We sell cleaning equipment to households and small offices, and we want to add a square window-cleaning robot to the range.
Users will put it on tall panes that they can't safely reach by hand, often above a street.

1. Volume: 50,000 a year.
2. Size and mass: at most 275 x 275 mm on the glass, 110 mm high and 1.6 kg.
3. It holds and drives itself on vertical wet glass, working from one side of the pane. Cleaning water and the hanging cable add 0.2 kg.
4. It works on frameless panes and on panes with frames at least 10 mm deep. It turns back at either without leaving the glass.
5. It wipes a square metre in 3 minutes or less. Along a frame it leaves at most 5 mm unwiped, and in a corner at most 40 x 40 mm.
6. It runs from our 24 V, 75 W adapter. The plug is a 5.5 x 2.1 mm barrel with an M8 x 1 screw collar.
7. If the mains fails, it stays on the glass for at least 20 minutes and sounds an alarm that is heard over its own noise.
8. Our safety rope clips to it. The hook needs an opening of at least 11 x 10 mm, and the anchor takes 530 N in any direction.
9. One hand carries it and pulls it off the pane while it is still holding on, with a pull of 110 N. The fingers need a space 75 mm wide and 24 mm deep.
10. The wiping cloth comes off without tools and can be washed.
11. Our infrared remote control works from both sides of the pane.
12. Damp air and splashes from the glass must not reach the electronics.

The designer's answer:

**What hangs on the glass**

At 1.36 kg plus 0.2 kg of water and cable, the weight is 1.56 x 9.81 = 15 N. The drive must also drag a wet cloth. Losing the mains must neither release the robot nor let it roll down.

**Holding, wiping and driving at once**

| Question | Chosen | Alternative | Why the alternative loses |
|---|---|---|---|
| Wiping | square pad round one suction chamber | two turning discs under a square body | In 275 mm, two 137 mm discs side by side stop 69 mm short of the frame on two sides |
| Pad mounting | floating carrier | pad fixed to the chassis | If the pad takes half of 112 N, it drags with 17 N at friction 0.3. The tracks then need (15 + 17) / 56 = 0.57 |
| Holding still | worm gear | spur gears and motor current | A fault in a motor driver would let the robot roll down |
| Finding an edge | four sprung feet | watching for pressure loss | Pressure falls only once the seal is already leaking |

**Sharing the suction**

The fan is to give 3,000 Pa. Taking the pad window plus half the pad's width, 208 x 181 mm with its corners cut, the total is about 112 N.

The carrier slides 3.5 mm on four posts, and the pad uses 1.9 mm of this before the treads touch. A silicone skirt seals carrier to chassis. Measured to the skirt's middle it encloses 181 x 181 mm, so 98 N acts on the chassis. Springs and skirt pass an estimated 13 N back, which leaves 85 N on the tracks and 27 N on the pad.

Climbing takes 15 N of weight and 0.3 x 27 = 8 N of drag. That needs a tread friction of 23 / 85 = 0.27.

**The fan and its wet air**

The impeller is 64 mm across and turns at 22,000 rpm, so its tips run at 74 m/s. 3,000 Pa is then 0.46 of density times tip speed squared, reasonable for backward-curved blades.

Air enters through the floor grille and a 28 mm eye. It rises in a stack through the shell's roof and leaves by two 110 x 3 mm slots in the raised cover. The slots total 656 mm² against the eye's 616 mm². The main board and battery lie outside this path. A foam plug round the button's lead closes the handle's post, through which the exhaust would reach the button board. All three boards are varnished, with plugs, switch, sounder, pressure port and optical parts masked. Notches for leads and gaps of 0.6 mm and more in the roof still let some damp air into the body.

On battery the fan runs at four fifths speed, for 1,900 Pa and 22 W. Logic and alarm take an estimated 3 W more. The 14.8 V, 0.8 Ah pack then lasts 11.8 / 25 h = 28 minutes, and 23 when aged to 80% of its capacity. A 0.6 Ah pack would give only 17 by then.

**Tracks that don't roll back**

Each track is 16 mm wide on wheels 55 mm apart. A 5 mN m motor drives it through 30 x 30/12 x 28/12 = 175:1. At an estimated efficiency of 0.36 the output is 0.3 N m. On the 17.5 mm pitch radius that is 17 N each, 34 N against the 23 N needed. Speed is 6,000 / 175 x 110 mm = 63 mm/s.

Turning while climbing asks an estimated 0.39 N m of one track for a second or two. This exceeds the continuous rating but not the 0.8 N m peak.

The worm's lead angle is 4.8 degrees, so it holds while friction in the mesh stays above about 0.08. Each wheel axle runs in two bronze bushes. The suction loads each with 85 / 8 = 11 N, or 0.9 MPa on 4 x 3 mm, before belt pull.

The wells open into the vacuum, so a hood and the gear plate close each one over a foam gasket. The outboard wheel flanges are separate, so the track slides on sideways.

**Edges and frames**

A foot stands 108 mm out at each corner. Past an edge it drops, and its stem clears an optical beam. The suction window ends 57 mm from the middle in the driving direction. Allowing 4 mm for the dome to drop, 47 mm remains, or 0.7 s at full speed. The dome's 6.5 mm radius lets the pane's edge lift the foot again.

Frames meet the corner bumpers. Motor current and an inertial sensor report the contact.

**Rope, handle and remote**

The rope eye is a 14 x 3 mm steel saddle, 14 mm high inside, screwed through the shell into the chassis. It sits 3 mm deep in the shell, so a straight hook finds 13 x 11 mm.
- Pulled straight out, each foot bends with 265 N x 7 mm / 21 mm³ = 88 MPa.
- Pulled sideways, with the crown only sharing the pull between the legs, each sees 265 x 11 / 21 = 139 MPa, under the steel's yield of about 205 MPa.

The handle is a cantilever on one post, held by five screws. With 110 N acting 65 mm from the post's axis, the most loaded screw carries about 114 N. Ribs in the raised cover spread this.

One infrared receiver looks through the floor's window and another through the tinted button.

**Pieces, materials and processes**

At 50,000 a year, moulds and dies suit nearly everything.

| Pieces | Material | Process and what it asks |
|---|---|---|
| Chassis, fan seat, raised cover, handle | PC-ABS | injection moulding; draft, thin ribs, rounded roots |
| Shell, handle cap, carrier, bumpers, battery clamp | ABS | injection moulding |
| Window, light ring, button | PC | injection moulding |
| Hoods, gear plates and covers, middle gears, motor mount, impeller, shroud | PA6-GF30 | injection moulding; the shroud is welded on |
| Feet, wheels, flanges, worm wheels | acetal | injection moulding; worm wheel rims hobbed |
| Tracks | EPDM on nylon cord | press moulding; cord wound on the core's lands |
| Carrier seal | silicone | press moulding |
| Output gears | sintered steel | pressing; one level |
| Worms; axles | brass; stainless 303 | turning; flats milled on axles |
| Rope eye; springs | stainless 304 | stamping; coiling |
| Pad layers, hook strips, gaskets, battery pad, post plug, label | fabric, foam, PET | die cutting |
| Boards | FR4 | etched, assembled and varnished |

Shell and chassis shrink differently, so their screws sit in slots that point at the middle, with 0.45 mm of slip each way.

Motors, battery, bushes, pins, optical sensors, power socket, plugs and screws are bought.

**Leads, assembly and service**

Leads end in keyed plugs, and only leads of one kind share a plug. The foot leads run with slack for the carrier's travel.

1. Fit window, gaskets and seal to the chassis, then the finished track modules and fan.
2. Bring up the carrier with its feet and sensors, and fit its stop screws.
3. Fit boards and battery.
4. Hold the top 120 mm up, plug in its two leads, lower it and screw on the rope eye.
5. Drive the six shell screws from below, through holes that the hook strips then cover. Press on the pad.

To change a track, the shop peels off the strips, unscrews the rope eye and the top, takes out the module and undoes four hood screws. The gears stay shut, but the strips must be renewed.

**Check against the brief**

1. Volume: met by the processes chosen.
2. Size and mass: met, 250 x 250 x 100 mm and 1.36 kg. A sum of the pieces is estimated about 0.08 kg higher, still inside the limit.
3. Holding and climbing: missed by estimate in a climbing turn, the rest to be tested. Tread friction of 0.27 on wet glass is the main assumption. A turn asks more, an estimated 14 N of the climbing track, or 14 / 42.5 = 0.33, and 22 / 42.5 = 0.52 with its scrub. That is over the 0.5 at which the treads are taken to slip, so the seal must enclose more, to press them on harder, or their rubber must grip better. The worm must also hold under fan vibration.
4. Edges and frames: to be tested.
5. Wiping: the pad ends 1 mm from a frame and leaves about 38 x 38 mm in a corner. Its outer 5 mm is a sewn seam, so how cleanly it wipes there is to be tested. The corner is the price of the feet. With half-overlapped lanes a square metre takes 1 / (0.124 x 0.063) = 128 s. Time lost in turns is to be tested.
6. Adapter: the socket takes the barrel and its M8 x 1 collar. The power isn't shown yet: fan 42 W, both drives at their limit 21 W, charger and logic 7 W make 70 W of 75, and the real draw has to be measured. The fan's driver allows up to 2.7 A, or 65 W, so the tracks must stand while the fan starts.
7. Mains loss: 28 minutes calculated, and 23 with an aged pack, to be tested. At 1,900 Pa the tracks keep 98 x 0.63 - 13 = 49 N, so holding on them alone asks 15 / 49 = 0.31. Near empty, 12 V x 1,300 rpm/V = 15,600 rpm is under four fifths speed; the grip left then must be worked out. The alarm is missed: its 90 dB at 10 cm is only 70 dB at 1 m, before the shell muffles it, and the fan's noise isn't known. A louder sounder must be fitted, its level set by the fan's measured noise and checked from outside with the roof's gaps closed as under 12. Over 20 minutes the aged pack can give 11.8 x 0.8 x 3 = 28 W, so the sounder may draw 3 W more.
8. Rope: the opening is met, 13 x 11 mm. An eye of 2.5 mm steel, 12 mm high inside, would leave 13 x 9.5 mm and miss it by 0.5 mm. Pulled between straight out and sideways, a foot sees up to √(88² + 139²) = 165 MPa; in the thinner eye it would see 217 MPa, over yield. 530 N is to be tested in every direction, including the screws in the chassis. Pulled across its strip, the eye also twists its feet, a stress still to be worked out.
9. Handle: the space is met, 27 mm deep and over 80 mm wide. The 110 N pull is to be tested, with the cover estimated at 33 MPa. Straight off, it falls short of the 112 N of suction; tipping the robot about the pad's far edge takes 112 x 124 / 139 = 100 N, also to be tested.
10. Cloth: met, it peels off its hooks. Wash life is to be tested.
11. Remote: a receiver faces each way; range to be tested.
12. Damp: missed as worded. Some damp air passes the gaps in the roof and the notches for leads; how long the varnished boards last in it is to be tested. Foam must close both. Its outlines round the stack, gear plates and gear covers have to be worked out so that the top can still be lowered over them, and whether the drive motors then stay cool has to be tested. Splashes can rise past the carrier at the chassis' cut-away corners, which need walls and sealed foot sensors. The fan's motor, in the wet air, needs sealed windings.

The model that follows has no louder sounder, foam in the roof, corner walls, sealed sensors and windings or added grip yet. All hold up its release: the sounder protects people below the pane, the treads must not slip in a turn, and the brief allows no damp at the electronics.

design.py (build123d, millimetres) builds the pieces and their assembly, and ends with product, the parts list, where each made piece names the folder of its shop programs. Its other words: bodies: what moves as one, the first standing still; joins: how the copies of a body hold; joints: a tree, each at 0 in the pose drawn; holds_by: the pair that keeps a setting, or hand, or load; loose: taken away before the rest moves; stops: copies that meet at the end of a range; couples: gears, screws, belts and cables; followers: pushed along until they touch; springs: their two ends; cables: drawn only; order: each copy with the way it comes from, and how far; show: about six seconds of the product at work; bends: pressed aside as the other moves; in_place: wound, tied or threaded where it sits; yearly: how many are made in a year; spec: the ratings, loads, sizes and flows of such a product; drives: what moves each axis; tools: tool points with their payload. Part 1 of 3:

FILE: design.py
"""Square window-cleaning robot: a suction fan, two worm-driven tracks, a floating pad carrier and four edge feet."""

from math import acos, asin, atan2, cos, degrees, dist, pi, radians, sin, tan

from build123d import *


# Sizes are in the robot's own frame: x across the tracks, y along them, z from the tread away from the glass.
WALL = 2
DRAFT, CORE_DRAFT = 1, 0.6
LEAD_IN = 0.3
RIB = 1.2
INSIDE_R, THIN_R, ROOT_R = 1, 0.8, 0.5  # in the corners of walls, of thin walls, and at the roots of ribs and bosses
PILOT, CLEAR, BOSS = 2.3, 3.2, 6  # for ST2.9 thread-forming screws
SMALL_PILOT, SMALL_CLEAR, SMALL_BOSS = 1.85, 2.4, 4.6  # for ST2.2
SIDES = (1, -1)

# Chassis
FLOOR_W, FLOOR_L, FLOOR_Z = 165, 110, 5
FLOOR_TOP = FLOOR_Z + WALL
DECK, DECK_Z, DECK_NOTCH, DECK_RIM = 234.4, 13, 90.5, 8
TRACK_X, WELL_W, WELL_L, COAMING = 69.5, 23, 96, 2.6
GRILLE_D, GRILLE_RINGS, GRILLE_PITCH, GRILLE_SLOT, SPOKES, SPOKE_W = 68, 9, 3.6, 1.8, 8, 1.8
WINDOW_AT, WINDOW, WINDOW_MOUTH = (37.5, 44.5), 5, 7
TAP_AT, TAP_W, TAP_L, TAP_DEPTH = (37.5, 36), 4, 3.5, 3
NIPPLE_Z = 15
LABEL_W, LABEL_L, LABEL_T, LABEL_Y = 36, 11, 0.2, -43
GASKET_T, GASKET_GAP, GASKET_WEB = 1.5, 1, 3
SEAL, SEAL_R, SEAL_BEAD, SEAL_REACH, SEAL_GROOVE = 174, 6, 2, 7, 1.6  # the suction on the square inside the seal presses the tracks on
SHELL_SCREWS = [(a * 104.5, b * 48) for a in SIDES for b in SIDES] + [(-41, 104), (41, -104)]
SHELL_SEAT, SHELL_TOWER = 33, 9.8
SHELL_SLIP = 0.45  # each way, in slots that point at the middle: shell and chassis shrink unlike and stay centred
RIM_T = 1.6  # of chassis and carrier
CLIP_X, CLIP_Y, LANE_X = 111.5, 20, 88  # ways of the leads beside the tracks

# Carrier, feet and bumpers
CARRIER, CARRIER_Z, CARRIER_RIM, CARRIER_GAP = 239, 3, 11, 0.5
PLATE_TOP = CARRIER_Z + WALL
FLOAT = 3.5  # the pad takes 1.9 of it before the treads reach the glass
CARRIER_RIBS = DECK_Z - WALL - FLOAT - 0.3
GUIDES = [(a * 103, b * 74) for a in SIDES for b in SIDES]
GUIDE_D, GUIDE_Z, GUIDE_ROOM = 6, 24, 10
FOOT_AT, FOOT_D, DOME_D = 108, 12.8, 10
DOME_R, FOOT_TIP = 6.5, -3  # it drops 1.5 past an edge, which meets the dome 40 degrees off its axis
FOOT_TOP, FOOT_CHAMFER, FOOT_SEAT, FOOT_STROKE, STEM_D = 9, 0.7, 1.5, 4, 3.4
LOBE_R, NOTCH_R, COLLAR_D, COLLAR_Z, COLLAR_BLEND, COLLAR_EDGE = 14.6, 9.5, 16.4, 1, 0.9, 0.5
LOBE_TOP, TOWER_Z = PLATE_TOP + WALL, FOOT_TOP + FOOT_STROKE + WALL
GROOVE_D, GROOVE_Z, RETAINER_D, RETAINER_T = 2.3, (TOWER_Z - 0.05, TOWER_Z + 0.6), 6, 0.6  # DIN 6799 clip 2.3
BUMPER_R, BUMPER_T, BUMPER_H, BUMPER_WRAP = 17, 2, 15, 7.5
TAB_Z, TAB_T, TAB_SCREWS = 9.5, 1.8, [(-13, 2), (2, -13)]
SENSOR_Z, SENSOR_T, SENSOR_SCREW, SENSOR_PEG, SENSOR_PLUG = 21.5, 1.5, 15, 20, 7.5
BEAM_Z = SENSOR_Z + 2.5
STEM_Z = BEAM_Z - 0.8  # the gate leaves 0.3 more on its tip; on glass the foot is in by 1.1 to 1.8, and its stem breaks the beam
FOOT_SPRING = dict(outer=9, wire=0.45, coils=4, free=15.5, fitted=FOOT_TOP + FOOT_STROKE - FOOT_SEAT)
CARRIER_SPRING = dict(outer=8.4, wire=0.5, coils=7, free=28, fitted=GUIDE_Z - WALL - PLATE_TOP)

# Pad
PAD, PAD_NOTCH, PAD_SHOULDER, PAD_CORNER_R, PAD_NOTCH_R = 248, 97.5, 94.5, 8, 12
PAD_WINDOW_W, PAD_WINDOW_L, PAD_WINDOW_R = 168, 114, 7
BACKING_T, CORE_T, FACE_T = 1.5, 2, 1
STITCH_W, STITCH_PROUD, STITCH_EDGE = 5, 0.4, 1.2
LAP_X, LAP_L, LAP_W = -20, 5, 2  # where the ends of the inner seam are sewn over each other
STRIP_L, STRIP_W, STRIP_T, STRIP_SEAT = 124, 18, 1, 0.5
STRIPS = [Location((0, b * 100), 0) for b in SIDES] + [Location((a * 104.5, 0), 90) for a in SIDES]

# Shell, raised cover and handle
SHELL, SHELL_R, SHELL_Z, SHELL_TOP, SHELL_EDGE = 240, 14, 15, 46, 6
SHELL_WALL = 2.2
SHELL_ROOF = SHELL_TOP - SHELL_WALL
ROOF_GAP, LEAD_NOTCH = 1, (-28.5, 46.5)  # round what stands through the shell's roof, and the notch in it for the button's lead
COVER_W, COVER_L, COVER_R, COVER_TOP, COVER_SLOPE, COVER_EDGE = 223, 150, 18, 58, 10, 4.5
COVER_WALL, COVER_RIBS, COVER_RIB, CROSS_RIBS = 3, (-20, -14.5, -5, 5, 14.5, 20), 2.2, (-16.9, 16.9)  # they bear a pull of 110 N on the handle
COVER_ROOF = COVER_TOP - COVER_WALL
COVER_RIB_Z = 48.6  # over the gear plates
EXHAUST_L, EXHAUST_H, EXHAUST_Z = 110, 3, 50.5
COVER_SCREWS = [(a * 94, b * 58) for a in SIDES for b in SIDES]
JACK_AT, JACK_Z, JACK_WELL, JACK_D, JACK_FLAT = (0, 95), 43, 17, 8, 3.5
JACK_FLANGE, JACK_NOSE = 1.5, 5  # the collar of the adapter's plug screws onto the nose, M8 x 1, and takes the cable's pull
ROPE_AT, EYE_W, EYE_L, EYE_T, EYE_R, EYE_GAP, EYE_H = (0, -98), 14, 52, 3, 2.5, 13, 14  # a saddle that stands proud of the shell, with 11 free under it
EYE_Z, EYE_HOLES, EYE_BED = SHELL_TOP - EYE_T, [(a * 19, 0) for a in SIDES], 22
EYE_PILOT, EYE_CLEAR, EYE_SLEEVE, EYE_BOSS = 3.3, 4.5, 5.2, 8.4  # for ST4.2
EYE_SCREWS = [(ROPE_AT[0] + x, ROPE_AT[1] + y) for x, y in EYE_HOLES]
ARM_L, ARM_W, ARM_Z, SEAM_Z, HEIGHT = 140, 40, 85, 90, 97
POST_D, POST_X, POST_BLEND, SPIGOT_D = 37.2, -(ARM_L - ARM_W) / 2, 12, 13
POST_SCREW_R, POST_SCREW_TURNS = 12.4, (0, 52, 128, -128, -52)  # three of them on the arm's side, which lifts
POST_SCREWS = [(POST_X + POST_SCREW_R * cos(radians(a)), POST_SCREW_R * sin(radians(a))) for a in POST_SCREW_TURNS]
CAP_SCREWS, CAP_SEAT, ARM_RIBS = [(-8, 0), (55, 0)], 87.4, (-13.8, -9.8, -5.8, 5.8, 9.8, 13.8)
SPRUE_AT, SPRUE_D, SPRUE_ROOM = (POST_X - 11, 0), 3.5, 6  # the cover's sprue is cut off under the post, in a hole of its floor
RING_D, BUTTON_D, BUTTON_TOP, BUTTON_T, BUTTON_GAP = 22, 18, HEIGHT - 0.4, 1.2, 0.4
BUTTON_STOP, BUTTON_FLANGE = HEIGHT - WALL - 0.2, 1.1
BUTTON_FLAT = BUTTON_D / 2 + 0.2  # on the flange; it keeps the gate's vestige 1 from the ring
SWITCH_H, SWITCH_CASE_H, SWITCH_STROKE = 4.3, 3.3, 0.3
BUTTON_STROKE = BUTTON_GAP + SWITCH_STROKE

# Track module, in its own frame: x along the track toward the motor, y up from the tread, z inboard from the belt's middle
BELT_W, TRACK_R, WHEELBASE, TREADS = 16, 19.5, 55, 56
BELT_PITCH, WHEEL_TEETH, TOOTH_H = 5, 22, 1.2  # T5 timing-belt teeth
PITCH_R = BELT_PITCH * WHEEL_TEETH / (2 * pi)
CORD_D, CORD_TURNS, CORD_PITCH = 0.8, 6, 2.2
WHEEL_R = PITCH_R - CORD_D / 2
BELT_SPAN = WHEELBASE - 0.7  # as moulded and drawn; stretched 0.6 % onto its wheels, its nylon cord pulls with 22 N
FLANGE_R, FLANGE_Z, FLANGE_T, FLANGE_EDGE, HUB_Z = 18.3, 8.3, 2, 1.4, 10.7
WHEEL_CORE_D, WHEEL_TAPER, WHEEL_NOSE = 27.6, 0.075, 0.6
WHEEL_SPOKE, SPOKE_ROOT = 1.1, 0.7  # six spokes, so thick at their free edge
PRESS = 0.01  # of its diameter: a steel pin or axle in a moulded bore
AXLE_D, AXLE_FLAT, JOURNAL_D, JOURNAL_FLAT, JOURNAL_Z = 6, 2.2, 3.96, 1.5, 13.8
BUSH_BORE, BUSH_D, BUSH_L, BUSH_Z = 4, 7, 3, 11  # ISO 2795 bush, shut in between the shoulders of its seat and its axle
DRIVEN, IDLER = (WHEELBASE / 2, TRACK_R), (-WHEELBASE / 2, TRACK_R)
HOOD_Y, HOOD_R, HOOD_Z = DECK_Z + GASKET_GAP, 21, WELL_W / 2
PLATE_Z = HOOD_Z + 3
HOOD_EARS = {(-54, 17.2): 180, (54, 17.2): 0, (-22, 45.2): 90, (15, 45.2): 90}  # screwed from outboard, so a track is changed with the gears shut
HOOD_SCREWS, HOOD_EAR_W, HOOD_EAR_T, PLATE_BOSS_Z = list(HOOD_EARS), 5.4, 3, 18.5
LUG_Y, LUG_T, LUG_W = 21, 2.5, 8
HOOD_LUGS, PLATE_LUGS = [(-41, -18), (41, -18)], [(-41, 19), (3, 19)]  # (x, z)
MODULE, PRESSURE_ANGLE, SHIFT, BACKLASH = 0.6, 20, 0.3, 0.18
OUTPUT_TEETH, MIDDLE_TEETH, PINION_TEETH, WORM_WHEEL_TEETH = 28, 30, 12, 30  # 175:1
WORM_PITCH_D, WORM_L, WORM_LEAD = 7.2, 10, pi * MODULE  # one start
LEAD_ANGLE = degrees(atan2(WORM_LEAD, pi * WORM_PITCH_D))
GEAR_SPAN, GEAR_ANGLE = MODULE * (MIDDLE_TEETH + PINION_TEETH) / 2, 43
MIDDLE = (DRIVEN[0], DRIVEN[1] + MODULE * (OUTPUT_TEETH + PINION_TEETH) / 2)
WORM_WHEEL = (MIDDLE[0] + GEAR_SPAN * cos(radians(GEAR_ANGLE)), MIDDLE[1] + GEAR_SPAN * sin(radians(GEAR_ANGLE)))
WORM_Y, WORM_Z = WORM_WHEEL[1] - (MODULE * WORM_WHEEL_TEETH + WORM_PITCH_D) / 2, 31.2
OUTPUT_Z, MIDDLE_Z, WORM_WHEEL_Z = (15.5, 21.5), (15.3, 22, 26.5), (21.7, 29, 33.4)  # faces of the gears
GEAR_PIN_D, GEAR_PINS = 2.5, dict(middle=(12.8, 18), worm_wheel=(16.8, 20))  # (foot, length)
CASE_WALL, CASE_R, CASE_STEP, CASE_TOP = 1.5, 10.4, 27, 36
CASE_SCREWS, CASE_SEAT = [(13.5, 34), (50, 46.5)], 20.5
BRACKET_X, BRACKET_T, BRACKET_W = 52, 2.5, 24.6
CASE_EDGE, CASE_LEAN = BRACKET_X - BRACKET_T - 0.4, 3.5  # the roof's edge; from it the open end leans out, for the mould's halves to shut on
CASE_END = Plane((CASE_EDGE, 0, CASE_TOP), z_dir=(cos(radians(CASE_LEAN)), 0, sin(radians(CASE_LEAN))))
MOTOR_D, MOTOR_L, ENCODER_L, MOTOR_HOLES, MOTOR_BOSS, MOTOR_SHAFT = 24.4, 31, 8, 17, 6.4, 2  # 370-size motor face

# Fan
SEAT_Z, SEAT_TOP, SEAT_R, EYE_R_FAN, EAR_T = FLOOR_TOP + GASKET_GAP, 27, 39.4, 14, 2.5  # it passes between the gear covers with 1 a side
FAN_SCREWS = [(a * 15, b * 42) for a in SIDES for b in SIDES]
IMPELLER_R, BLADES, DISC_Z, DISC_T, NOSE_Z, FAN_HUB_Z = 32, 9, 23.5, 1.5, 18, 26
SHROUD_EYE, SHROUD_RIM, SHROUD_T, SHROUD_LIP = (15.9, 17), (IMPELLER_R, 19.5), 1.2, 1  # (radius, z) of its inner face
FAN_MOTOR_Z, FAN_MOTOR_D, FAN_MOTOR_H, FAN_SHAFT, FAN_FLAT = 32, 41, 13.5, 4, 1.5
FAN_MOTOR_HOLES = [(a * 9.5, 0) for a in SIDES] + [(0, b * 12.5) for b in SIDES]  # M3 on the 19 x 25 cross
VENTS, GUARD_D, GUARD_Z, GUARD_GAP = 6, 46.4, 46, 9
STACK_D, STACK_T, STACK_NOTCH = 2 * SEAT_R - 0.6, 1.4, 41.3  # the stack leads the wet air past the boards, through the shell's roof
TRIM_R, TRIM_W, TRIM_H = 30, 1.5, 0.8  # the ring that is milled to balance the impeller

# Battery and boards
BATTERY_AT, BATTERY_W, BATTERY_L, BATTERY_H = (-56, -86), 59, 53, 15
BATTERY_Z, BATTERY_PAD_T = DECK_Z + 1.4, 2
CLAMP_Y, CLAMP_SPAN, CLAMP_W = -80, 71, 12
BOARD_AT, BOARD_W, BOARD_L, BOARD_T, BOARD_Z = (32, 87), 106, 54, 1.6, 18
BOARD_HOLES = [(a * 48.5, b * 22.5) for a in SIDES for b in SIDES] + [(0, -4)]
SMALL_BOARD_T = 1.2
LAMP_AT, LAMP_W, LAMP_L, LAMP_Z, LAMP_HOLES, LAMP_SOCKET = (31.5, 47), 25, 14, 14, [(-9.3, 0), (-3.3, 0)], (6, -3.8)
KEY_D, KEY_Z, KEY_HOLES, KEY_SOCKET = 34, 86.5, [(0, b * 14) for b in SIDES], (7, 0)
SWITCH_TOP = KEY_Z + SMALL_BOARD_T + SWITCH_CASE_H
BUTTON_SPRING = dict(outer=5.2, wire=0.4, coils=4, free=8.2, fitted=BUTTON_TOP - BUTTON_T - SWITCH_TOP)  # with the switch, 4.7 N to click
SERIES = {"XH": dict(pitch=2.5, ends=4.9, depth=5.8, header=7, mated=9.8), "PH": dict(pitch=2, ends=3.9, depth=4.5, header=6, mated=8),
          "ZH": dict(pitch=1.5, ends=3, depth=3.5, header=4.5, mated=5.6)}  # JST
SOCKETS = {  # on the main board: series, ways, place, turn; only leads of one kind share a plug
    "inlet": ("XH", 2, (-36, 22), 180), "battery": ("XH", 4, (-25.5, -22.5), 0), "fan": ("XH", 3, (-13, -22.5), 0),
    "right motor": ("PH", 6, (3, -22.5), 0), "left motor": ("PH", 6, (-49, -10), 90),
    "button": ("ZH", 6, (-39, -22.5), 0), "lamp": ("PH", 4, (17, -22.5), 0),
    "foot 1": ("PH", 3, (49, 12), 90), "foot 2": ("PH", 3, (-49, 13), 90), "foot 3": ("PH", 3, (-49, 3), 90), "foot 4": ("PH", 3, (49, -12), 90)}
PRESSURE_AT, PRESSURE_H = (31, -17), 9


def polar(r, angle):
    return r * cos(radians(angle)), r * sin(radians(angle))


def shifted(spots, by):
    return [(x + by[0], y + by[1]) for x, y in spots]


CORNERS = [Rot(0, 0, turn) * Pos(FOOT_AT, FOOT_AT) for turn in (0, 90, 180, 270)]
MODULES = [Rot(0, 0, turn) * Plane((TRACK_X, 0, 0), x_dir=(0, -1, 0), z_dir=(-1, 0, 0)).location for turn in (0, 180)]
MODULE_SCREWS = [(s * (TRACK_X - z), -s * x) for s in SIDES for x, z in HOOD_LUGS + PLATE_LUGS]
CLAMP_HOLES = [(a * CLAMP_SPAN / 2, 0) for a in SIDES]
CLAMP_AT = (BATTERY_AT[0], CLAMP_Y)


def at_corners(spots):
    return [tuple((corner * Pos(*spot)).position)[:2] for corner in CORNERS for spot in spots]


# Outlines and features that the pieces share


def oblong(w, l, r=0, at=(0, 0)):
    with BuildSketch(mode=Mode.PRIVATE) as outline:
        with Locations(at):
            RectangleRounded(w, l, r) if r else Rectangle(w, l)
    return outline.sketch


def stadium(length, width, at=(0, 0)):
    with BuildSketch(mode=Mode.PRIVATE) as outline:
        with Locations(at):
            SlotOverall(length, width)
    return outline.sketch


def rounded(corners):
    """A polygon through corners (x, y, radius)."""
    with BuildSketch(mode=Mode.PRIVATE) as outline:
        Polygon(*[c[:2] for c in corners], align=None)
        for x, y, r in corners:
            if r:
                fillet(outline.vertices().sort_by_distance((x, y, 0))[0], r)
    return outline.sketch


def flatted(d, flat):
    """A shaft's or bore's section with a flat toward +y."""
    with BuildSketch(mode=Mode.PRIVATE) as outline:
        Circle(d / 2)
        with Locations((0, flat + d / 2)):
            Rectangle(d, d, mode=Mode.SUBTRACT)
    return outline.sketch


def prism(outline, z0, z1, taper=DRAFT, edge=0, mode=Mode.ADD):
    """Extrudes an outline from z0 to z1. It narrows on its way by the taper, and its far edge may be rounded."""
    way = 1 if z1 > z0 else -1
    with BuildPart(mode=Mode.PRIVATE) as feature:
        extrude(Pos(0, 0, z0) * outline, abs(z1 - z0), dir=(0, 0, way))
        if taper:
            draft(feature.faces().filter_by(lambda f: abs(f.normal_at().Z) < 0.5), Plane.XY.offset(z0), way * taper)
        if edge:
            fillet(feature.faces().sort_by(Axis.Z)[-1 if way > 0 else 0].edges(), edge)
    add(feature.part, mode=mode)


def posts(spots, z0, z1, d, taper=CORE_DRAFT, mode=Mode.ADD):
    """Round posts that stand on z0 and are d across at z1."""
    radii = d / 2 + abs(z1 - z0) * tan(radians(taper)), d / 2
    with Locations(*[(x, y, (z0 + z1) / 2) for x, y in spots]):
        Cone(*radii[::1 if z1 > z0 else -1], abs(z1 - z0), mode=mode) if taper else Cylinder(d / 2, abs(z1 - z0), mode=mode)


def bores(spots, z0, z1, d, taper=0):
    """Holes that are d across at their mouth z0, with a lead-in, and end at z1."""
    posts(spots, z0, z1, d - 2 * abs(z1 - z0) * tan(radians(taper)), taper, Mode.SUBTRACT)
    posts(spots, z0, z0 + (1 if z1 > z0 else -1) * (LEAD_IN + 0.1), d - 0.2, 45, Mode.SUBTRACT)


def shell_slots(z0, z1, width, taper=0):
    """A slot at each of the shell's screws, which points at the middle of the robot."""
    for x, y in SHELL_SCREWS:
        prism(Location((x, y), degrees(atan2(y, x))) * stadium(width + 2 * SHELL_SLIP, width), z0, z1, taper, mode=Mode.SUBTRACT)


def last_edges(part, z):
    """The edges that the last feature has left at the height z."""
    return part.edges(Select.LAST).filter_by(lambda e: all(abs((e @ t).Z - z) < 1e-4 for t in (0, 0.5, 1)))


def rims(part, outside, length, z0, z1, taper):
    """A wall along each of the four sides; its root is rounded on the inside."""
    for turn in (0, 90, 180, 270):
        prism(Rot(0, 0, turn) * oblong(length, RIM_T, 0, (0, outside - RIM_T / 2)), z0, z1, taper)
        root = (Rot(0, 0, turn) * Pos(0, outside - RIM_T, z0)).position
        fillet(part.edges().filter_by(GeomType.LINE).sort_by(lambda e: (e.center() - root).length)[0], THIN_R)


def flatted_bore(d, flat, z0, z1, lead=LEAD_IN):
    """A straight bore with a flat, and a lead-in so long at each end."""
    prism(flatted(d, flat), z0, z1, 0, mode=Mode.SUBTRACT)
    for mouth, inward in ((z0, 1), (z1, -1)):
        prism(flatted(d + 2 * LEAD_IN, flat + LEAD_IN), mouth, mouth + inward * (lead + 0.1), degrees(atan2(LEAD_IN, lead)), mode=Mode.SUBTRACT)


def rooted_posts(spots, z0, z1, d, root=ROOT_R):
    """Round posts that rise from a wall at z0 with a rounded root, and are d across at z1."""
    foot = d / 2 + (z1 - z0) * tan(radians(CORE_DRAFT))
    with BuildPart(mode=Mode.PRIVATE) as post:
        revolved([(0, z1, 0), (d / 2, z1, 0), (foot, z0, root), (foot + 2 * root, z0, 0), (foot + 2 * root, z0 - 1, 0), (0, z0 - 1, 0)])
        split(bisect_by=Plane.XY.offset(z0))
    with Locations(*spots):
        add(post.part)


def screw_bosses(spots, z0, z1, small=False, root=0):
    """Bosses on the wall at z0, cored down to 0.6 inside it."""
    d = SMALL_BOSS if small else BOSS
    rooted_posts(spots, z0, z1, d, root) if root else posts(spots, z0, z1, d)
    bores(spots, z1, z0 - (0.6 if z1 > z0 else -0.6), SMALL_PILOT if small else PILOT, CORE_DRAFT * (abs(z1 - z0) > 5))


def ridge(w, l, r, thick, z0, z1, at=(0, 0)):
    """A closed rib round a room of w x l."""
    with BuildPart(mode=Mode.PRIVATE) as rib:
        prism(oblong(w + 2 * thick, l + 2 * thick, r + thick, at), z0, z1)
        prism(oblong(w, l, r, at), z1, z0, mode=Mode.SUBTRACT)
    add(rib.part)


def turned(profile, mode=Mode.ADD):
    """Revolves a polygon of (radius, z) about z."""
    with BuildSketch(Plane.XZ, mode=Mode.PRIVATE) as section:
        Polygon(*profile, align=None)
    revolve(section.sketch, Axis.Z, mode=mode)


def revolved(profile, mode=Mode.ADD):
    """Revolves a polygon of (radius, z, radius of the corner) about z."""
    revolve(Plane.XZ * rounded(profile), Axis.Z, mode=mode)


def gear_outline(teeth, shift=0):
    """Involute teeth, one of them on +x."""
    pressure, pitch_r = radians(PRESSURE_ANGLE), MODULE * teeth / 2
    base, tip, root = pitch_r * cos(pressure), pitch_r + MODULE * (1 + shift), pitch_r - MODULE * (1.25 - shift)
    half = (MODULE * (pi / 2 + 2 * shift * tan(pressure)) - BACKLASH / 2) / (2 * pitch_r) + tan(pressure) - pressure

    def flank(r, middle, side):
        roll = acos(min(base / r, 1))
        return polar(r, middle + side * degrees(half - tan(roll) + roll))

    with BuildSketch(mode=Mode.PRIVATE) as outline:
        with BuildLine():
            for middle in (k * 360 / teeth for k in range(teeth)):
                for side in SIDES:
                    Line(flank(root, middle, side), flank(base, middle, side))
                    ThreePointArc(*[flank(r, middle, side) for r in (base, base + 0.4 * (tip - base), tip)])
                Line(flank(tip, middle, -1), flank(tip, middle, 1))
                ThreePointArc(flank(root, middle, 1), polar(root - 0.05, middle + 180 / teeth), flank(root, middle + 360 / teeth, -1))
        make_face()
    return outline.sketch


# Body


def grille_outline():
    with BuildSketch(mode=Mode.PRIVATE) as slots:
        radii = [(GRILLE_D - GRILLE_SLOT) / 2 - ring * GRILLE_PITCH for ring in range(GRILLE_RINGS)]
        for r in radii[:-1]:
            margin = degrees(asin((SPOKE_W + GRILLE_SLOT) / 2 / r))
            with BuildLine(mode=Mode.PRIVATE) as middle:
                CenterArc((0, 0), r, margin, 360 / SPOKES - 2 * margin)
            with PolarLocations(0, SPOKES):
                SlotArc(middle.edges()[0], GRILLE_SLOT)
        with PolarLocations(radii[-1], SPOKES, 180 / SPOKES):
            Circle(GRILLE_SLOT / 2 - 0.1)
    return slots.sketch


def make_chassis():
    under, half, notch = DECK_Z - WALL, DECK / 2, DECK_NOTCH
    deck = [(half, notch, 1), (notch, notch, 3), (notch, half, 1)]
    deck = [(x * c - y * s, x * s + y * c, r) for c, s in ((1, 0), (0, 1), (-1, 0), (0, -1)) for x, y, r in deck]
    with BuildPart() as chassis:
        prism(rounded(deck), under, DECK_Z)
        prism(oblong(FLOOR_W + 0.2, FLOOR_L + 0.2, 0.8), under, FLOOR_Z)
        fillet(last_edges(chassis, under), ROOT_R)  # the carrier's window rises close to it
        rims(chassis, half - 0.1, 2 * notch - 4, DECK_Z, DECK_Z + DECK_RIM, DRAFT)
        prism(oblong(2 * (TRACK_X - WELL_W / 2 - COAMING), FLOOR_L - 2 * WALL, 1), DECK_Z, FLOOR_TOP, DRAFT, ROOT_R, Mode.SUBTRACT)  # a larger radius would sink the floor
        # The battery's pocket, and ribs from the rim to the tub, on which the rope eye's bosses stand
        ridge(BATTERY_W + 0.8, BATTERY_L + 0.8, 1, RIB, DECK_Z, DECK_Z + 7, BATTERY_AT)
        fillet(last_edges(chassis, DECK_Z), ROOT_R)
        with BuildPart(mode=Mode.PRIVATE) as ribs:
            prism(oblong(DECK, DECK), under, DECK_Z, 0)
            for x, y in EYE_SCREWS:
                prism(oblong(RIM_T, half - FLOOR_L / 2, 0, (x, 1 - (half + FLOOR_L / 2) / 2)), DECK_Z, EYE_BED, CORE_DRAFT)
                fillet(last_edges(ribs, DECK_Z).filter_by(Axis.Y), ROOT_R)
            split(bisect_by=Plane.XY.offset(DECK_Z))
        prism(oblong(2 * EYE_HOLES[0][0], RIM_T, 0, ROPE_AT), DECK_Z, EYE_BED, CORE_DRAFT)
        fillet(last_edges(chassis, DECK_Z).filter_by(Axis.X), ROOT_R)
        add(ribs.part)
        rooted_posts(EYE_SCREWS, DECK_Z, SHELL_SEAT, EYE_BOSS, INSIDE_R)
        bores(EYE_SCREWS, SHELL_SEAT, DECK_Z + 1, EYE_PILOT, CORE_DRAFT)
        for side in SIDES:
            prism(oblong(WELL_W, WELL_L, 0, (side * TRACK_X, 0)), DECK_Z, FLOOR_Z, CORE_DRAFT, mode=Mode.SUBTRACT)
            for end in SIDES:  # cored pockets beyond the wells
                prism(oblong(WELL_W, 2.4, 0.8, (side * TRACK_X, end * (FLOOR_L / 2 - WALL - 1.2))), DECK_Z, FLOOR_TOP, DRAFT, ROOT_R, Mode.SUBTRACT)
            for end in SIDES:  # forks for the foot leads
                posts([(side * CLIP_X + k * 1.7, end * CLIP_Y) for k in SIDES], DECK_Z, DECK_Z + 7, 1.8)
        # Window with its flared mouth, and the pressure tap beside it
        prism(oblong(WINDOW, WINDOW, 1, WINDOW_AT), FLOOR_Z, FLOOR_TOP, 0, mode=Mode.SUBTRACT)
        prism(oblong(WINDOW_MOUTH, WINDOW_MOUTH, 1.8, WINDOW_AT), FLOOR_Z, FLOOR_Z + 1, 38, mode=Mode.SUBTRACT)
        prism(oblong(TAP_W + 2 * RIB, TAP_L + 2 * RIB, 0.5, TAP_AT), FLOOR_TOP, FLOOR_Z + TAP_DEPTH + RIB)
        posts([TAP_AT], FLOOR_TOP, NIPPLE_Z, 2.8)
        prism(oblong(TAP_W, TAP_L, 0, TAP_AT), FLOOR_Z, FLOOR_Z + TAP_DEPTH, mode=Mode.SUBTRACT)
        posts([TAP_AT], NIPPLE_Z, FLOOR_Z, 1, CORE_DRAFT, Mode.SUBTRACT)
        # Groove for the carrier's seal
        for out in (-RIB, SEAL_BEAD):
            ridge(SEAL + 2 * out, SEAL + 2 * out, SEAL_R + out, RIB, under, under - SEAL_GROOVE)
        # Spring towers of the carrier, and towers for the shell's screws
        rooted_posts(GUIDES, DECK_Z, GUIDE_Z, GUIDE_ROOM + 3.4, INSIDE_R)
        posts(GUIDES, under, GUIDE_Z - WALL, GUIDE_ROOM, mode=Mode.SUBTRACT)
        fillet(last_edges(chassis, GUIDE_Z - WALL), ROOT_R)
        bores(GUIDES, GUIDE_Z - WALL, GUIDE_Z, GUIDE_D + 0.8)
        rooted_posts(SHELL_SCREWS, DECK_Z, SHELL_SEAT + 1.5, SHELL_TOWER, INSIDE_R)
        posts(SHELL_SCREWS, under, SHELL_SEAT - WALL, SHELL_TOWER - 3, mode=Mode.SUBTRACT)
        shell_slots(SHELL_SEAT + 1.5, SHELL_SEAT, BOSS + 0.3)
        shell_slots(SHELL_SEAT + 1.5, SHELL_SEAT + 1, BOSS + 0.3 + 2 * LEAD_IN, 45)
        shell_slots(SHELL_SEAT, SHELL_SEAT - WALL, CLEAR)
        # Bosses
        screw_bosses([s for s in MODULE_SCREWS if abs(s[0]) > TRACK_X], DECK_Z, LUG_Y, root=ROOT_R)
        screw_bosses([s for s in MODULE_SCREWS if abs(s[0]) < TRACK_X], FLOOR_TOP, LUG_Y, root=ROOT_R)
        screw_bosses(FAN_SCREWS, FLOOR_TOP, SEAT_TOP - EAR_T, root=ROOT_R)
        screw_bosses(shifted(BOARD_HOLES, BOARD_AT), DECK_Z, BOARD_Z, small=True, root=ROOT_R)
        screw_bosses(shifted(LAMP_HOLES, LAMP_AT), FLOOR_TOP, LAMP_Z, small=True, root=ROOT_R)
        screw_bosses(shifted(CLAMP_HOLES, CLAMP_AT), DECK_Z, BATTERY_Z + BATTERY_H, root=ROOT_R)
        prism(grille_outline(), FLOOR_Z, FLOOR_TOP, 0, mode=Mode.SUBTRACT)
    return chassis.part


def make_window():
    with BuildPart() as window:
        prism(oblong(9, 9, 1.5), 0, 1.2)
        prism(oblong(WINDOW - 0.15, WINDOW - 0.15, 1), 0, -1.4, edge=0.5)
    return window.part


def make_label():
    with BuildPart() as label:
        prism(oblong(LABEL_W, LABEL_L, 1.5), 0, LABEL_T, 0)
    return label.part


def roof_openings():
    """The shell's roof is open only round the fan's stack and round the tops of the gear plates and gear covers."""
    tops = [(-44.5, HOOD_SCREWS[1][0] + 2.8, HOOD_Z, PLATE_Z),  # (x, x, z, z) in a track module
            *[(x - HOOD_EAR_W / 2, x + HOOD_EAR_W / 2, HOOD_Z - HOOD_EAR_T - 2, PLATE_BOSS_Z) for x, _ in HOOD_SCREWS[2:]],
            (WORM_WHEEL[0] - CASE_R - CASE_WALL, WORM_WHEEL[0] + CASE_R + CASE_WALL, PLATE_Z, CASE_TOP + CASE_WALL),
            (WORM_WHEEL[0], CASE_SCREWS[1][0] + 4, PLATE_Z, CASE_SEAT + CASE_WALL + 2)]
    with BuildSketch(mode=Mode.PRIVATE) as openings:
        Circle(STACK_D / 2 + 0.6)
        for side in SIDES:
            for x0, x1, z0, z1 in tops:
                add(oblong(z1 - z0 + 2 * ROOF_GAP, x1 - x0 + 2 * ROOF_GAP, ROOF_GAP, (side * (TRACK_X - (z0 + z1) / 2), -side * (x0 + x1) / 2)))
            add(oblong(8, 8, 0, (side * 30, -side * 25)))  # leaves no sliver between the stack and a gear cover
        add(oblong(7, 9, 1, LEAD_NOTCH))
    return openings.sketch


def make_shell():
    inside = SHELL / 2 - SHELL_WALL
    with BuildPart() as shell:
        prism(oblong(SHELL, SHELL, SHELL_R), SHELL_Z, SHELL_TOP, 2, SHELL_EDGE)
        with BuildPart(mode=Mode.PRIVATE) as room:
            prism(oblong(2 * inside, 2 * inside, SHELL_R - SHELL_WALL), SHELL_Z, SHELL_ROOF, 2, SHELL_EDGE - SHELL_WALL)
            for x, y in EYE_SCREWS:  # ribs from the wall to the rope eye's sleeves
                prism(oblong(1.4, inside - COVER_L / 2, 0, (x, -(inside + COVER_L / 2) / 2)), SHELL_ROOF, SHELL_SEAT + 2, CORE_DRAFT, mode=Mode.SUBTRACT)
        add(room.part, mode=Mode.SUBTRACT)
        # The floor of the exhaust chamber under the raised cover, and the rib that closes its edge
        prism(roof_openings(), SHELL_ROOF, SHELL_TOP, 0, mode=Mode.SUBTRACT)
        inset = COVER_WALL + 0.5 + RIB
        ridge(COVER_W - 2 * inset, COVER_L - 2 * inset, COVER_R - inset, RIB, SHELL_TOP, SHELL_TOP + 1.5)
        bores(COVER_SCREWS, SHELL_ROOF, SHELL_TOP, CLEAR)
        screw_bosses(SHELL_SCREWS, SHELL_ROOF, SHELL_SEAT)
        # The power socket's well; a flat keeps the socket from turning
        posts([JACK_AT], SHELL_ROOF, JACK_Z - WALL, JACK_WELL + 2 * WALL - 0.3, 4)
        posts([JACK_AT], SHELL_TOP, JACK_Z, JACK_WELL, 4, Mode.SUBTRACT)
        fillet([e for e in shell.edges().filter_by(GeomType.CIRCLE) if dist(tuple(e.arc_center), (*JACK_AT, SHELL_TOP)) < 0.01], 1)
        prism(Pos(*JACK_AT) * flatted(JACK_D + 0.2, JACK_FLAT + 0.1), JACK_Z - WALL, JACK_Z, 0, mode=Mode.SUBTRACT)
        # The rope eye's recess, and sleeves that stand on the chassis' bosses
        prism(oblong(EYE_L + 0.6 + 2 * WALL, EYE_W + 0.6 + 2 * WALL, 1 + WALL, ROPE_AT), SHELL_ROOF, EYE_Z - SHELL_WALL)
        prism(oblong(EYE_L + 0.6, EYE_W + 0.6, 1, ROPE_AT), SHELL_TOP, EYE_Z, mode=Mode.SUBTRACT)
        posts(EYE_SCREWS, EYE_Z - SHELL_WALL, SHELL_SEAT, EYE_BOSS)
        bores(EYE_SCREWS, EYE_Z, SHELL_SEAT, EYE_SLEEVE, CORE_DRAFT)
    return shell.part


def make_cover():
    end, top, deep = COVER_W / 2 - 3, COVER_ROOF + 0.3, GUARD_Z + 1.4
    depths = [(end, top), (end, EXHAUST_Z + 1.8), (104, EXHAUST_Z + 1.8), (92, COVER_RIB_Z), (36, COVER_RIB_Z), (30, deep)]  # over the slot, the gear plates and the fan
    with BuildPart() as rib:
        with BuildSketch(Plane.XZ):
            Polygon(*depths, *[(-x, z) for x, z in reversed(depths)], align=None)
        extrude(amount=COVER_RIB / 2, both=True)
        draft(rib.faces().filter_by(Axis.Y), Plane.XY.offset(top), -CORE_DRAFT)
    with BuildPart() as cover:
        prism(oblong(COVER_W, COVER_L, COVER_R), SHELL_TOP, COVER_TOP, COVER_SLOPE, COVER_EDGE)
        prism(oblong(COVER_W - 2 * COVER_WALL, COVER_L - 2 * COVER_WALL, COVER_R - COVER_WALL), SHELL_TOP, COVER_ROOF, COVER_SLOPE, COVER_EDGE - COVER_WALL, Mode.SUBTRACT)
        with BuildSketch(Plane.YZ):
            with Locations((0, EXHAUST_Z)):
                SlotOverall(EXHAUST_L, EXHAUST_H)
        extrude(amount=COVER_W, both=True, mode=Mode.SUBTRACT)
        screw_bosses(COVER_SCREWS, COVER_ROOF, SHELL_TOP)
        with Locations(*[(0, y) for y in COVER_RIBS]):
            add(rib.part)
        # Under the handle's post, a ring and two cross ribs tie the screws to the ribs
        posts([(POST_X, 0)], COVER_ROOF, COVER_RIB_Z, SPIGOT_D + 5)
        for x in CROSS_RIBS:
            prism(oblong(COVER_RIB, 2 * COVER_RIBS[-1], 0, (POST_X + x, 0)), COVER_ROOF, COVER_RIB_Z, CORE_DRAFT)
        bores([(POST_X, 0)], COVER_TOP, deep, SPIGOT_D + 0.35, CORE_DRAFT)
        bores(POST_SCREWS, COVER_ROOF, COVER_TOP, CLEAR)
    return cover.part


def post_body(wall, z0, z1, blend=POST_BLEND):
    """The handle's post, which sweeps out into the arm on its +x side."""
    with BuildPart(mode=Mode.PRIVATE) as post:
        for rise in (0, 0.2, 0.4, 0.56, 0.69, 0.8, 0.89, 0.95, 1):
            d, run = POST_D - 2 * wall - 1.6 * (1 - rise), 0.6 + 0.8 * rise + rise**7 * blend
            with BuildSketch(Plane.XY.offset(z0 + rise * (z1 - z0))):
                with Locations((POST_X + run / 2, 0)):
                    SlotCenterToCenter(run, d)
        loft()
    return post.part


def make_handle():
    with BuildPart() as ribs:  # they reach into the cap and root in the post
        for y in ARM_RIBS:
            root, tip = POST_X + ((KEY_D / 2 + 1.5) ** 2 - y**2) ** 0.5, ARM_L / 2 - 14
            prism(oblong(tip - root, 1.8, 0, ((root + tip) / 2, y)), ARM_Z - 8, HEIGHT - WALL - 0.3, CORE_DRAFT)
    floor = ARM_Z + WALL
    with BuildPart() as hollow:
        prism(stadium(ARM_L - 4.4, ARM_W - 4.4), SEAM_Z + 1.2, floor, DRAFT, INSIDE_R)
        add(ribs.part, mode=Mode.SUBTRACT)
        fillet(last_edges(hollow, floor).filter_by(Axis.X).filter_by(lambda e: abs(e.center().Y) < ARM_RIBS[-1] + 1), ROOT_R)
    with BuildPart() as well:
        add(post_body(WALL + 0.2, COVER_TOP + WALL, floor, 0.6 * POST_BLEND))
        fillet(well.edges().group_by(Axis.Z)[0], INSIDE_R)
        extrude(well.faces().sort_by(Axis.Z)[-1], INSIDE_R)
        add(ribs.part, mode=Mode.SUBTRACT)
    with BuildPart() as handle:
        prism(stadium(ARM_L, ARM_W), SEAM_Z, ARM_Z, DRAFT, 1.1)
        prism(stadium(ARM_L - 2.2, ARM_W - 2.2), SEAM_Z, SEAM_Z + 1.2)
        add(post_body(0, COVER_TOP, ARM_Z))
        add(ribs.part.split(Plane.XY.offset(SEAM_Z)))
        add([hollow.part, well.part], mode=Mode.SUBTRACT)
        posts([(POST_X, 0)], COVER_TOP, COVER_TOP - WALL, SPIGOT_D)
        posts([(POST_X, 0)], COVER_TOP + WALL, COVER_TOP - WALL, SPIGOT_D - 2.6, mode=Mode.SUBTRACT)
        bores([SPRUE_AT], COVER_TOP, COVER_TOP + WALL, SPRUE_ROOM)
        rooted_posts(POST_SCREWS, COVER_TOP + WALL, COVER_TOP + 10, BOSS)
        for turn in POST_SCREW_TURNS:  # webs from the bosses to the wall
            prism(Pos(POST_X, 0) * Rot(0, 0, turn) * oblong(3, 2.4, 0, (POST_SCREW_R + 3.3, 0)), COVER_TOP + WALL, COVER_TOP + 9.5, CORE_DRAFT)
        posts([(POST_X, 0)], SEAM_Z, KEY_Z - 0.4, KEY_D + 0.6, mode=Mode.SUBTRACT)
        bores(POST_SCREWS, COVER_TOP, COVER_TOP + 8.3, PILOT, CORE_DRAFT)
        posts(CAP_SCREWS, ARM_Z + WALL, CAP_SEAT + 1.8, 8)
        bores(CAP_SCREWS, ARM_Z, CAP_SEAT, 4.8)
        bores(CAP_SCREWS, CAP_SEAT, SEAM_Z, SMALL_CLEAR)
    return handle.part


def make_handle_cap():
    roof = HEIGHT - WALL
    with BuildPart() as cap:
        prism(stadium(ARM_L, ARM_W), SEAM_Z, HEIGHT, DRAFT, 3.5)
        prism(stadium(ARM_L - 4, ARM_W - 4), SEAM_Z, roof, DRAFT, 1.5, Mode.SUBTRACT)
        prism(stadium(ARM_L - 2, ARM_W - 2), SEAM_Z, SEAM_Z + 1.4, mode=Mode.SUBTRACT)
        bores([(POST_X, 0)], roof, HEIGHT, RING_D + 0.2)
        screw_bosses(CAP_SCREWS, roof, CAP_SEAT + 1.8, small=True)
        screw_bosses(shifted(KEY_HOLES, (POST_X, 0)), roof, KEY_Z + SMALL_BOARD_T, small=True)
    return cap.part


def make_post_plug():
    """It closes the handle's post round the button's lead; the slit by which the lead goes in is not drawn."""
    with BuildPart() as plug:
        posts([(0, 0)], 0, 2 * WALL, SPIGOT_D - 2.2, 0)
        posts([(0, 0)], 0, 2 * WALL, 1.1, 0, Mode.SUBTRACT)
    return plug.part


def make_light_ring():
    """Clear ring round the button; it stands on the button board, over its lamps."""
    foot, roof, outer, inner = KEY_Z + SMALL_BOARD_T, HEIGHT - WALL, RING_D / 2, BUTTON_D / 2 + 0.2
    with BuildPart() as ring:
        turned([(outer - 0.7, foot), (outer + 0.5, foot), (outer + 0.42, roof), (outer, roof), (outer - 0.04, HEIGHT - 0.1),
                (inner, HEIGHT - 0.1), (inner + 0.05, BUTTON_STOP), (outer - 0.78, BUTTON_STOP)])
    return ring.part


def make_button():
    """Its grey tint passes infrared to the remote's receiver under it."""
    top, flange, r, stem = BUTTON_TOP, BUTTON_STOP, BUTTON_D / 2, KEY_Z + SMALL_BOARD_T + SWITCH_H + BUTTON_GAP
    with BuildPart() as button:
        turned([(0, stem), (1.5, stem), (1.55, top - BUTTON_T), (r - 1.4, top - BUTTON_T), (r - 1.3, flange - BUTTON_FLANGE), (r + 0.9, flange - BUTTON_FLANGE),
                (r + 0.88, flange), (r, flange), (r - 0.05, top), (0, top)])
        fillet(button.edges().group_by(Axis.Z)[-1], 0.6)
        split(bisect_by=Plane.YZ.offset(BUTTON_FLAT), keep=Keep.BOTTOM)
    return button.part


def make_rope_eye():
    inner, outer, tight, wide = EYE_GAP / 2, EYE_GAP / 2 + EYE_T, EYE_R, EYE_R + EYE_T
    half = [(inner, EYE_H, tight), (inner, 0, wide), (EYE_L / 2, 0, 0), (EYE_L / 2, EYE_T, 0), (outer, EYE_T, tight), (outer, EYE_H + EYE_T, wide)]
    with BuildPart() as eye:
        with BuildSketch(Plane.XZ):
            add(rounded(half + [(-x, z, r) for x, z, r in reversed(half)]))
        extrude(amount=EYE_W / 2, both=True)
        fillet(eye.edges().filter_by(Axis.Z).filter_by(lambda e: abs(e.center().X) > EYE_L / 2 - 0.1), EYE_T)
        posts(EYE_HOLES, 0, EYE_T, EYE_CLEAR, 0, Mode.SUBTRACT)
    return eye.part


def make_battery_clamp():
    with BuildPart() as clamp:
        prism(stadium(CLAMP_SPAN + CLAMP_W, CLAMP_W), 0, WALL)
        for side in SIDES:
            prism(oblong(CLAMP_SPAN, 1.4, 0, (0, side * (CLAMP_W / 2 - 1))), WALL, WALL + 3)
        bores(CLAMP_HOLES, WALL, 0, CLEAR)
    return clamp.part


def make_battery_pad():
    with BuildPart() as pad:
        prism(oblong(BATTERY_W - 2, BATTERY_L - 2, 2), 0, BATTERY_PAD_T, 0)
    return pad.part


# Carrier, feet and pad


def make_carrier():
    feet, half = at_corners([(0, 0)]), CARRIER / 2
    opening = FLOOR_W + 2 * CARRIER_GAP, FLOOR_L + 2 * CARRIER_GAP
    with BuildSketch() as plan:
        RectangleRounded(CARRIER, CARRIER, 12)
        with Locations(*feet):
            Circle(LOBE_R)
        fillet(plan.vertices().filter_by(lambda v: abs(max(abs(v.X), abs(v.Y)) - half) < 0.01), 8)
    with BuildSketch() as face:
        Rectangle(CARRIER, CARRIER)
        with Locations(*CORNERS):
            add(oblong(40, 40, NOTCH_R, (20 - NOTCH_R, 20 - NOTCH_R)), mode=Mode.SUBTRACT)
        fillet(face.vertices().filter_by(lambda v: abs(max(abs(v.X), abs(v.Y)) - half) < 0.01), 1.5)
    with BuildSketch() as lobes:
        with Locations(*CORNERS):
            add(oblong(40, 40, NOTCH_R + WALL, (20 - NOTCH_R - WALL, 20 - NOTCH_R - WALL)))
        add(plan.sketch, mode=Mode.INTERSECT)
    with BuildPart() as ramp:  # carries the rim out onto a lobe
        with BuildSketch(Plane.XZ.offset(FOOT_AT - half + 0.4)):
            Polygon((-NOTCH_R - 1, PLATE_TOP), (-NOTCH_R - 1, CARRIER_Z + 0.3), (-NOTCH_R, CARRIER_Z + 0.3), (1, PLATE_TOP), align=None)
        extrude(amount=1.5)
        mirror(about=Plane((0, 0, 0), z_dir=(1, -1, 0)))
    with BuildPart() as collar:  # its rim is rounded, and it blends into the lobe
        r = COLLAR_D / 2
        with BuildSketch(Plane.XZ):
            add(rounded([(0, COLLAR_Z, 0), (r - 0.1, COLLAR_Z, COLLAR_EDGE), (r, PLATE_TOP, COLLAR_BLEND), (r + 1.1, PLATE_TOP, 0), (r + 1.1, PLATE_TOP + 1, 0), (0, PLATE_TOP + 1, 0)]))
        revolve(axis=Axis.Z)
    with BuildPart() as carrier:
        prism(face.sketch, PLATE_TOP, CARRIER_Z)
        prism(lobes.sketch, PLATE_TOP, LOBE_TOP, 0)
        with Locations(*CORNERS):
            add(ramp.part)
        rims(carrier, half, 2 * (FOOT_AT - NOTCH_R - WALL - 0.5), PLATE_TOP, CARRIER_RIM, CORE_DRAFT)
        # Window for the chassis, with a bevel
        prism(oblong(opening[0] + 4, opening[1] + 4, 2.8), PLATE_TOP, CARRIER_RIBS)
        prism(oblong(*opening, 0.8), CARRIER_RIBS, CARRIER_Z, -CORE_DRAFT, mode=Mode.SUBTRACT)
        prism(oblong(opening[0] + 3.4, opening[1] + 3.4, 2), CARRIER_Z, CARRIER_Z + 1.8, 45, mode=Mode.SUBTRACT)
        # Ribs on both sides of the seal's land, and stop pads
        beyond, within, window = SEAL / 2 + SEAL_REACH + 2.5, SEAL / 2 - 4, opening[1] / 2 + 1.5
        with BuildSketch(mode=Mode.PRIVATE) as ribs:
            with GridLocations(27, half + beyond - 1, 7, 2):
                Rectangle(RIB, half - beyond - 1)
            with GridLocations(half + beyond - 1, 30, 2, 5):
                Rectangle(half - beyond - 1, RIB)
            with GridLocations(27, within + window, 7, 2):
                Rectangle(RIB, within - window)
            with Locations(*[(0, side * y) for side in SIDES for y in (within, beyond)]):
                Rectangle(6 * 27 + RIB, RIB)
        prism(ribs.sketch, PLATE_TOP, CARRIER_RIBS, 0)
        posts([(a * 81, b * 79) for a in SIDES for b in SIDES], PLATE_TOP, DECK_Z - WALL - FLOAT, 2.8)
        screw_bosses(GUIDES, PLATE_TOP, GUIDE_Z, root=ROOT_R - 0.1)  # the springs stand just outside the roots
        # Collars and towers of the feet
        with Locations(*feet):
            add(collar.part)
        rooted_posts(feet, LOBE_TOP, TOWER_Z, COLLAR_D - 0.2, THIN_R)
        fillet(last_edges(carrier, TOWER_Z), THIN_R + RIM_T)
        bores(feet, COLLAR_Z, TOWER_Z - WALL, FOOT_D + 0.6, CORE_DRAFT)
        fillet(carrier.edges().filter_by_position(Axis.Z, TOWER_Z - WALL - 0.01, TOWER_Z - WALL + 0.01).filter_by(GeomType.CIRCLE), THIN_R)
        bores(feet, TOWER_Z - WALL, TOWER_Z, STEM_D + 0.8)
        # Seats of bumpers and sensors
        posts(at_corners(TAB_SCREWS), PLATE_TOP, TAB_Z, SMALL_BOSS)
        bores(at_corners(TAB_SCREWS), TAB_Z, CARRIER_Z + 1.2, SMALL_PILOT, CORE_DRAFT)
        posts(at_corners([polar(SENSOR_SCREW, 225)]), PLATE_TOP, SENSOR_Z, SMALL_BOSS)
        bores(at_corners([polar(SENSOR_SCREW, 225)]), SENSOR_Z, SENSOR_Z - 9, SMALL_PILOT, CORE_DRAFT)
        posts(at_corners([polar(SENSOR_PEG, 225)]), PLATE_TOP, SENSOR_Z + SENSOR_T, 2.4)
        # Seats of the hook strips, which cover the holes for the shell's screws
        for place in STRIPS:
            prism(place * oblong(STRIP_L + 0.4, STRIP_W + 0.4), CARRIER_Z, CARRIER_Z + STRIP_SEAT, mode=Mode.SUBTRACT)
        posts(SHELL_SCREWS, CARRIER_Z, PLATE_TOP, 7, 0, Mode.SUBTRACT)
    return carrier.part

def bumper_section(z, crown, ease):
    """The bumper's wall at z: its outside lies back by crown, its other faces by ease."""
    outer, inner, end = BUMPER_R - crown, BUMPER_R - BUMPER_T + ease, ease - BUMPER_WRAP
    lip, tip = (inner**2 - end**2) ** 0.5, outer - 0.8
    with BuildSketch(Plane.XY.offset(z), mode=Mode.PRIVATE) as wall:
        with BuildLine():
            bow = ThreePointArc((outer, 0), polar(outer, 45), (0, outer))
            TangentArc(bow @ 1, (end, tip), tangent=(-1, 0))
            Line((end, tip), (end, lip))
            ThreePointArc((end, lip), polar(inner, 45), (lip, end))
            Line((lip, end), (tip, end))
            TangentArc(bow @ 0, (tip, end), tangent=(0, -1))
        make_face()
    return wall.sketch


def make_bumper():
    """About the foot's axis; it wraps the corner toward +x and +y."""
    inner, top, ring = BUMPER_R - BUMPER_T, PLATE_TOP + BUMPER_H, COLLAR_D / 2 + 2.4
    with BuildSketch() as tab:
        Circle(inner + 0.6)
        with Locations((-3, -3)):
            Rectangle(30, 30, align=Align.MIN, mode=Mode.INTERSECT)
        Circle(ring)
        for x, y in TAB_SCREWS:
            SlotCenterPoint((0.8 * x, 0.8 * y), (x, y), 6)
        Circle(COLLAR_D / 2 + 0.15, mode=Mode.SUBTRACT)
    with BuildSketch() as sleeve:  # stands on the lobe and takes a knock toward the glass; the shell's rim takes one the other way
        Circle(ring)
        Circle(ring - RIB, mode=Mode.SUBTRACT)
    with BuildPart() as bumper:
        loft([bumper_section(*row) for row in ((PLATE_TOP, 0.5, 0.08), ((PLATE_TOP + TAB_Z) / 2, 0.15, 0.04), (TAB_Z, 0, 0))])
        loft([bumper_section(*row) for row in ((TAB_Z, 0, 0), ((TAB_Z + top) / 2, 0.2, 0.08), (top, 0.6, 0.16))])
        prism(tab.sketch, TAB_Z, TAB_Z + TAB_T, 0)
        prism(sleeve.sketch, TAB_Z, LOBE_TOP, 0)
        bores(TAB_SCREWS, TAB_Z + TAB_T, TAB_Z, SMALL_CLEAR)
    return bumper.part


def make_foot():
    r, base, stem, rim = FOOT_D / 2, DOME_D / 2, STEM_D / 2, -0.5
    cored, room = DOME_R - 1.6, base - 1.6
    on_dome = lambda radius, x: (x, FOOT_TIP + DOME_R - (radius**2 - x**2) ** 0.5)
    with BuildPart() as foot:
        with BuildSketch(Plane.XZ):
            with BuildLine():
                ThreePointArc(on_dome(DOME_R, 0), on_dome(DOME_R, base / 2), on_dome(DOME_R, base))
                Polyline(on_dome(DOME_R, base), (base + 0.05, 0.2), (base + 0.4, 0.2), (base + 0.55, rim), (r - 0.3, rim), (r - 0.1, rim + 0.3),
                         (r, FOOT_TOP - FOOT_CHAMFER), (r - FOOT_CHAMFER, FOOT_TOP), (base + 0.1, FOOT_TOP), (base, FOOT_SEAT), (room + 0.1, FOOT_SEAT), on_dome(cored, room))
                ThreePointArc(on_dome(cored, room), on_dome(cored, (room + stem) / 2), on_dome(cored, stem + 0.2))
                Polyline(on_dome(cored, stem + 0.2), (stem - 0.05, STEM_Z - 0.4), (stem - 0.4, STEM_Z), (0, STEM_Z), on_dome(DOME_R, 0))
            make_face()
        revolve(axis=Axis.Z)
        turned([(GROOVE_D / 2, GROOVE_Z[0]), (r, GROOVE_Z[0]), (r, GROOVE_Z[1]), (GROOVE_D / 2, GROOVE_Z[1])], Mode.SUBTRACT)
    return foot.part


def coil(spring):
    """The room that a coil spring takes as fitted."""
    with BuildPart() as tube:
        posts([(0, 0)], 0, spring["fitted"], spring["outer"], 0)
        posts([(0, 0)], 0, spring["fitted"], spring["outer"] - 2 * spring["wire"], 0, Mode.SUBTRACT)
    return tube.part


def make_foot_spring():
    return coil(FOOT_SPRING)


def make_carrier_spring():
    return coil(CARRIER_SPRING)


def make_button_spring():
    return coil(BUTTON_SPRING)


def make_carrier_seal():
    """A bead that is squeezed into the chassis' groove, and a skirt that the outside air presses on the carrier."""
    top, neck, lip = DECK_Z - WALL, DECK_Z - WALL - SEAL_GROOVE, PLATE_TOP - 0.3
    with BuildPart() as seal:
        with BuildLine() as path:
            add(oblong(SEAL, SEAL, SEAL_R).edges())
        with BuildSketch(Plane.XZ):
            with Locations((SEAL / 2, 0)):
                Polygon((-0.2, top), (-0.2, neck - 0.3), (0.9, neck - 0.5), (SEAL_REACH - 0.6, lip), (SEAL_REACH, lip), (SEAL_REACH, lip + 0.6),
                        (SEAL_BEAD + 0.2, neck - 0.4), (SEAL_BEAD + 0.2, top), align=None)
        sweep(path=path.wire())
    return seal.part


def make_hook_strip():
    with BuildPart() as strip:
        prism(oblong(STRIP_L, STRIP_W, 0.5), 0, STRIP_T, 0)
    return strip.part


def pad_corners(inset):
    """The pad's outer edge, so far inside its stitching."""
    half, lean = PAD / 2 - inset, (PAD_NOTCH - PAD_SHOULDER) / (PAD / 2 - PAD_NOTCH)
    notch = PAD_NOTCH - inset * (1 + lean**2) ** 0.5 / (1 + lean)
    shoulder = notch - lean * (half - notch)
    corner = [(half, shoulder, PAD_CORNER_R - inset), (notch, notch, PAD_NOTCH_R + inset), (shoulder, half, PAD_CORNER_R - inset)]
    return [(x * c - y * s, x * s + y * c, r) for c, s in ((1, 0), (0, 1), (-1, 0), (0, -1)) for x, y, r in corner]


def pad_window(inset):
    return PAD_WINDOW_W + 2 * inset, PAD_WINDOW_L + 2 * inset, PAD_WINDOW_R + inset


def pad_layer(thickness):
    with BuildPart() as layer:
        prism(rounded(pad_corners(STITCH_EDGE)), 0, thickness, 0)
        prism(oblong(*pad_window(STITCH_EDGE)), 0, thickness, 0, mode=Mode.SUBTRACT)
    return layer.part


def make_pad_backing():
    return pad_layer(BACKING_T)


def make_pad_core():
    return pad_layer(CORE_T)


def make_pad_face():
    return pad_layer(FACE_T)


def overlock(outside, inside, lap=None):
    """The thread that is sewn round an edge of the pad's three layers."""
    stack = BACKING_T + CORE_T + FACE_T
    layers = pad_layer(stack)
    with BuildPart() as seam:
        prism(outside, -STITCH_PROUD, stack, 0)
        prism(inside, -STITCH_PROUD, stack, 0, mode=Mode.SUBTRACT)
        fillet(seam.edges().group_by(Axis.Z)[0], 1.6)
        if lap:
            prism(lap, stack / 2, -STITCH_PROUD, 0, 0.8)
        add(layers, mode=Mode.SUBTRACT)
    return seam.part


def make_outer_seam():
    return overlock(rounded(pad_corners(0)), rounded(pad_corners(STITCH_W)))


def make_inner_seam():
    lap = oblong(LAP_L, STITCH_W + LAP_W / 2, 1.5, (LAP_X, (LAP_W / 2 - PAD_WINDOW_L - STITCH_W) / 2))
    return overlock(oblong(*pad_window(STITCH_W)), oblong(*pad_window(0)), lap)


# Track module


def round_track(r, count):
    """Places at even steps round the belt, r from the wheels' axes, each with its y pointing outward."""
    half = pi * r + BELT_SPAN
    for k in range(count):
        turn, run = divmod(2 * half * k / count + 1e-9, half)
        angle = min(run, pi * r) / r
        yield Rot(0, 0, 180 * turn) * Pos(BELT_SPAN / 2 - max(run - pi * r, 0), 0) * Rot(0, 0, -degrees(angle)) * Pos(0, r)


def make_track_cord():
    """One cord, wound in open turns on the lands of the mould's core; it steps over on the upper run."""
    levels = [(k - CORD_TURNS / 2) * CORD_PITCH - CORD_D / 2 for k in range(CORD_TURNS + 1)]
    with BuildSketch() as turn:
        SlotCenterToCenter(BELT_SPAN, 2 * PITCH_R + CORD_D)
        SlotCenterToCenter(BELT_SPAN, 2 * WHEEL_R, mode=Mode.SUBTRACT)
        Rectangle(BELT_SPAN, 2 * PITCH_R, align=(Align.CENTER, Align.MIN), mode=Mode.SUBTRACT)
    with BuildPart() as cord:  # its section is drawn square
        for z in levels:
            prism(turn.sketch, z, z + CORD_D, 0)
        with BuildSketch(Plane.XZ.offset(-WHEEL_R)):
            for low, high in zip(levels, levels[1:]):
                Polygon((-BELT_SPAN / 2, low), (BELT_SPAN / 2, high), (BELT_SPAN / 2, high + CORD_D), (-BELT_SPAN / 2, low + CORD_D), align=None)
        extrude(amount=-CORD_D)
    return cord.part
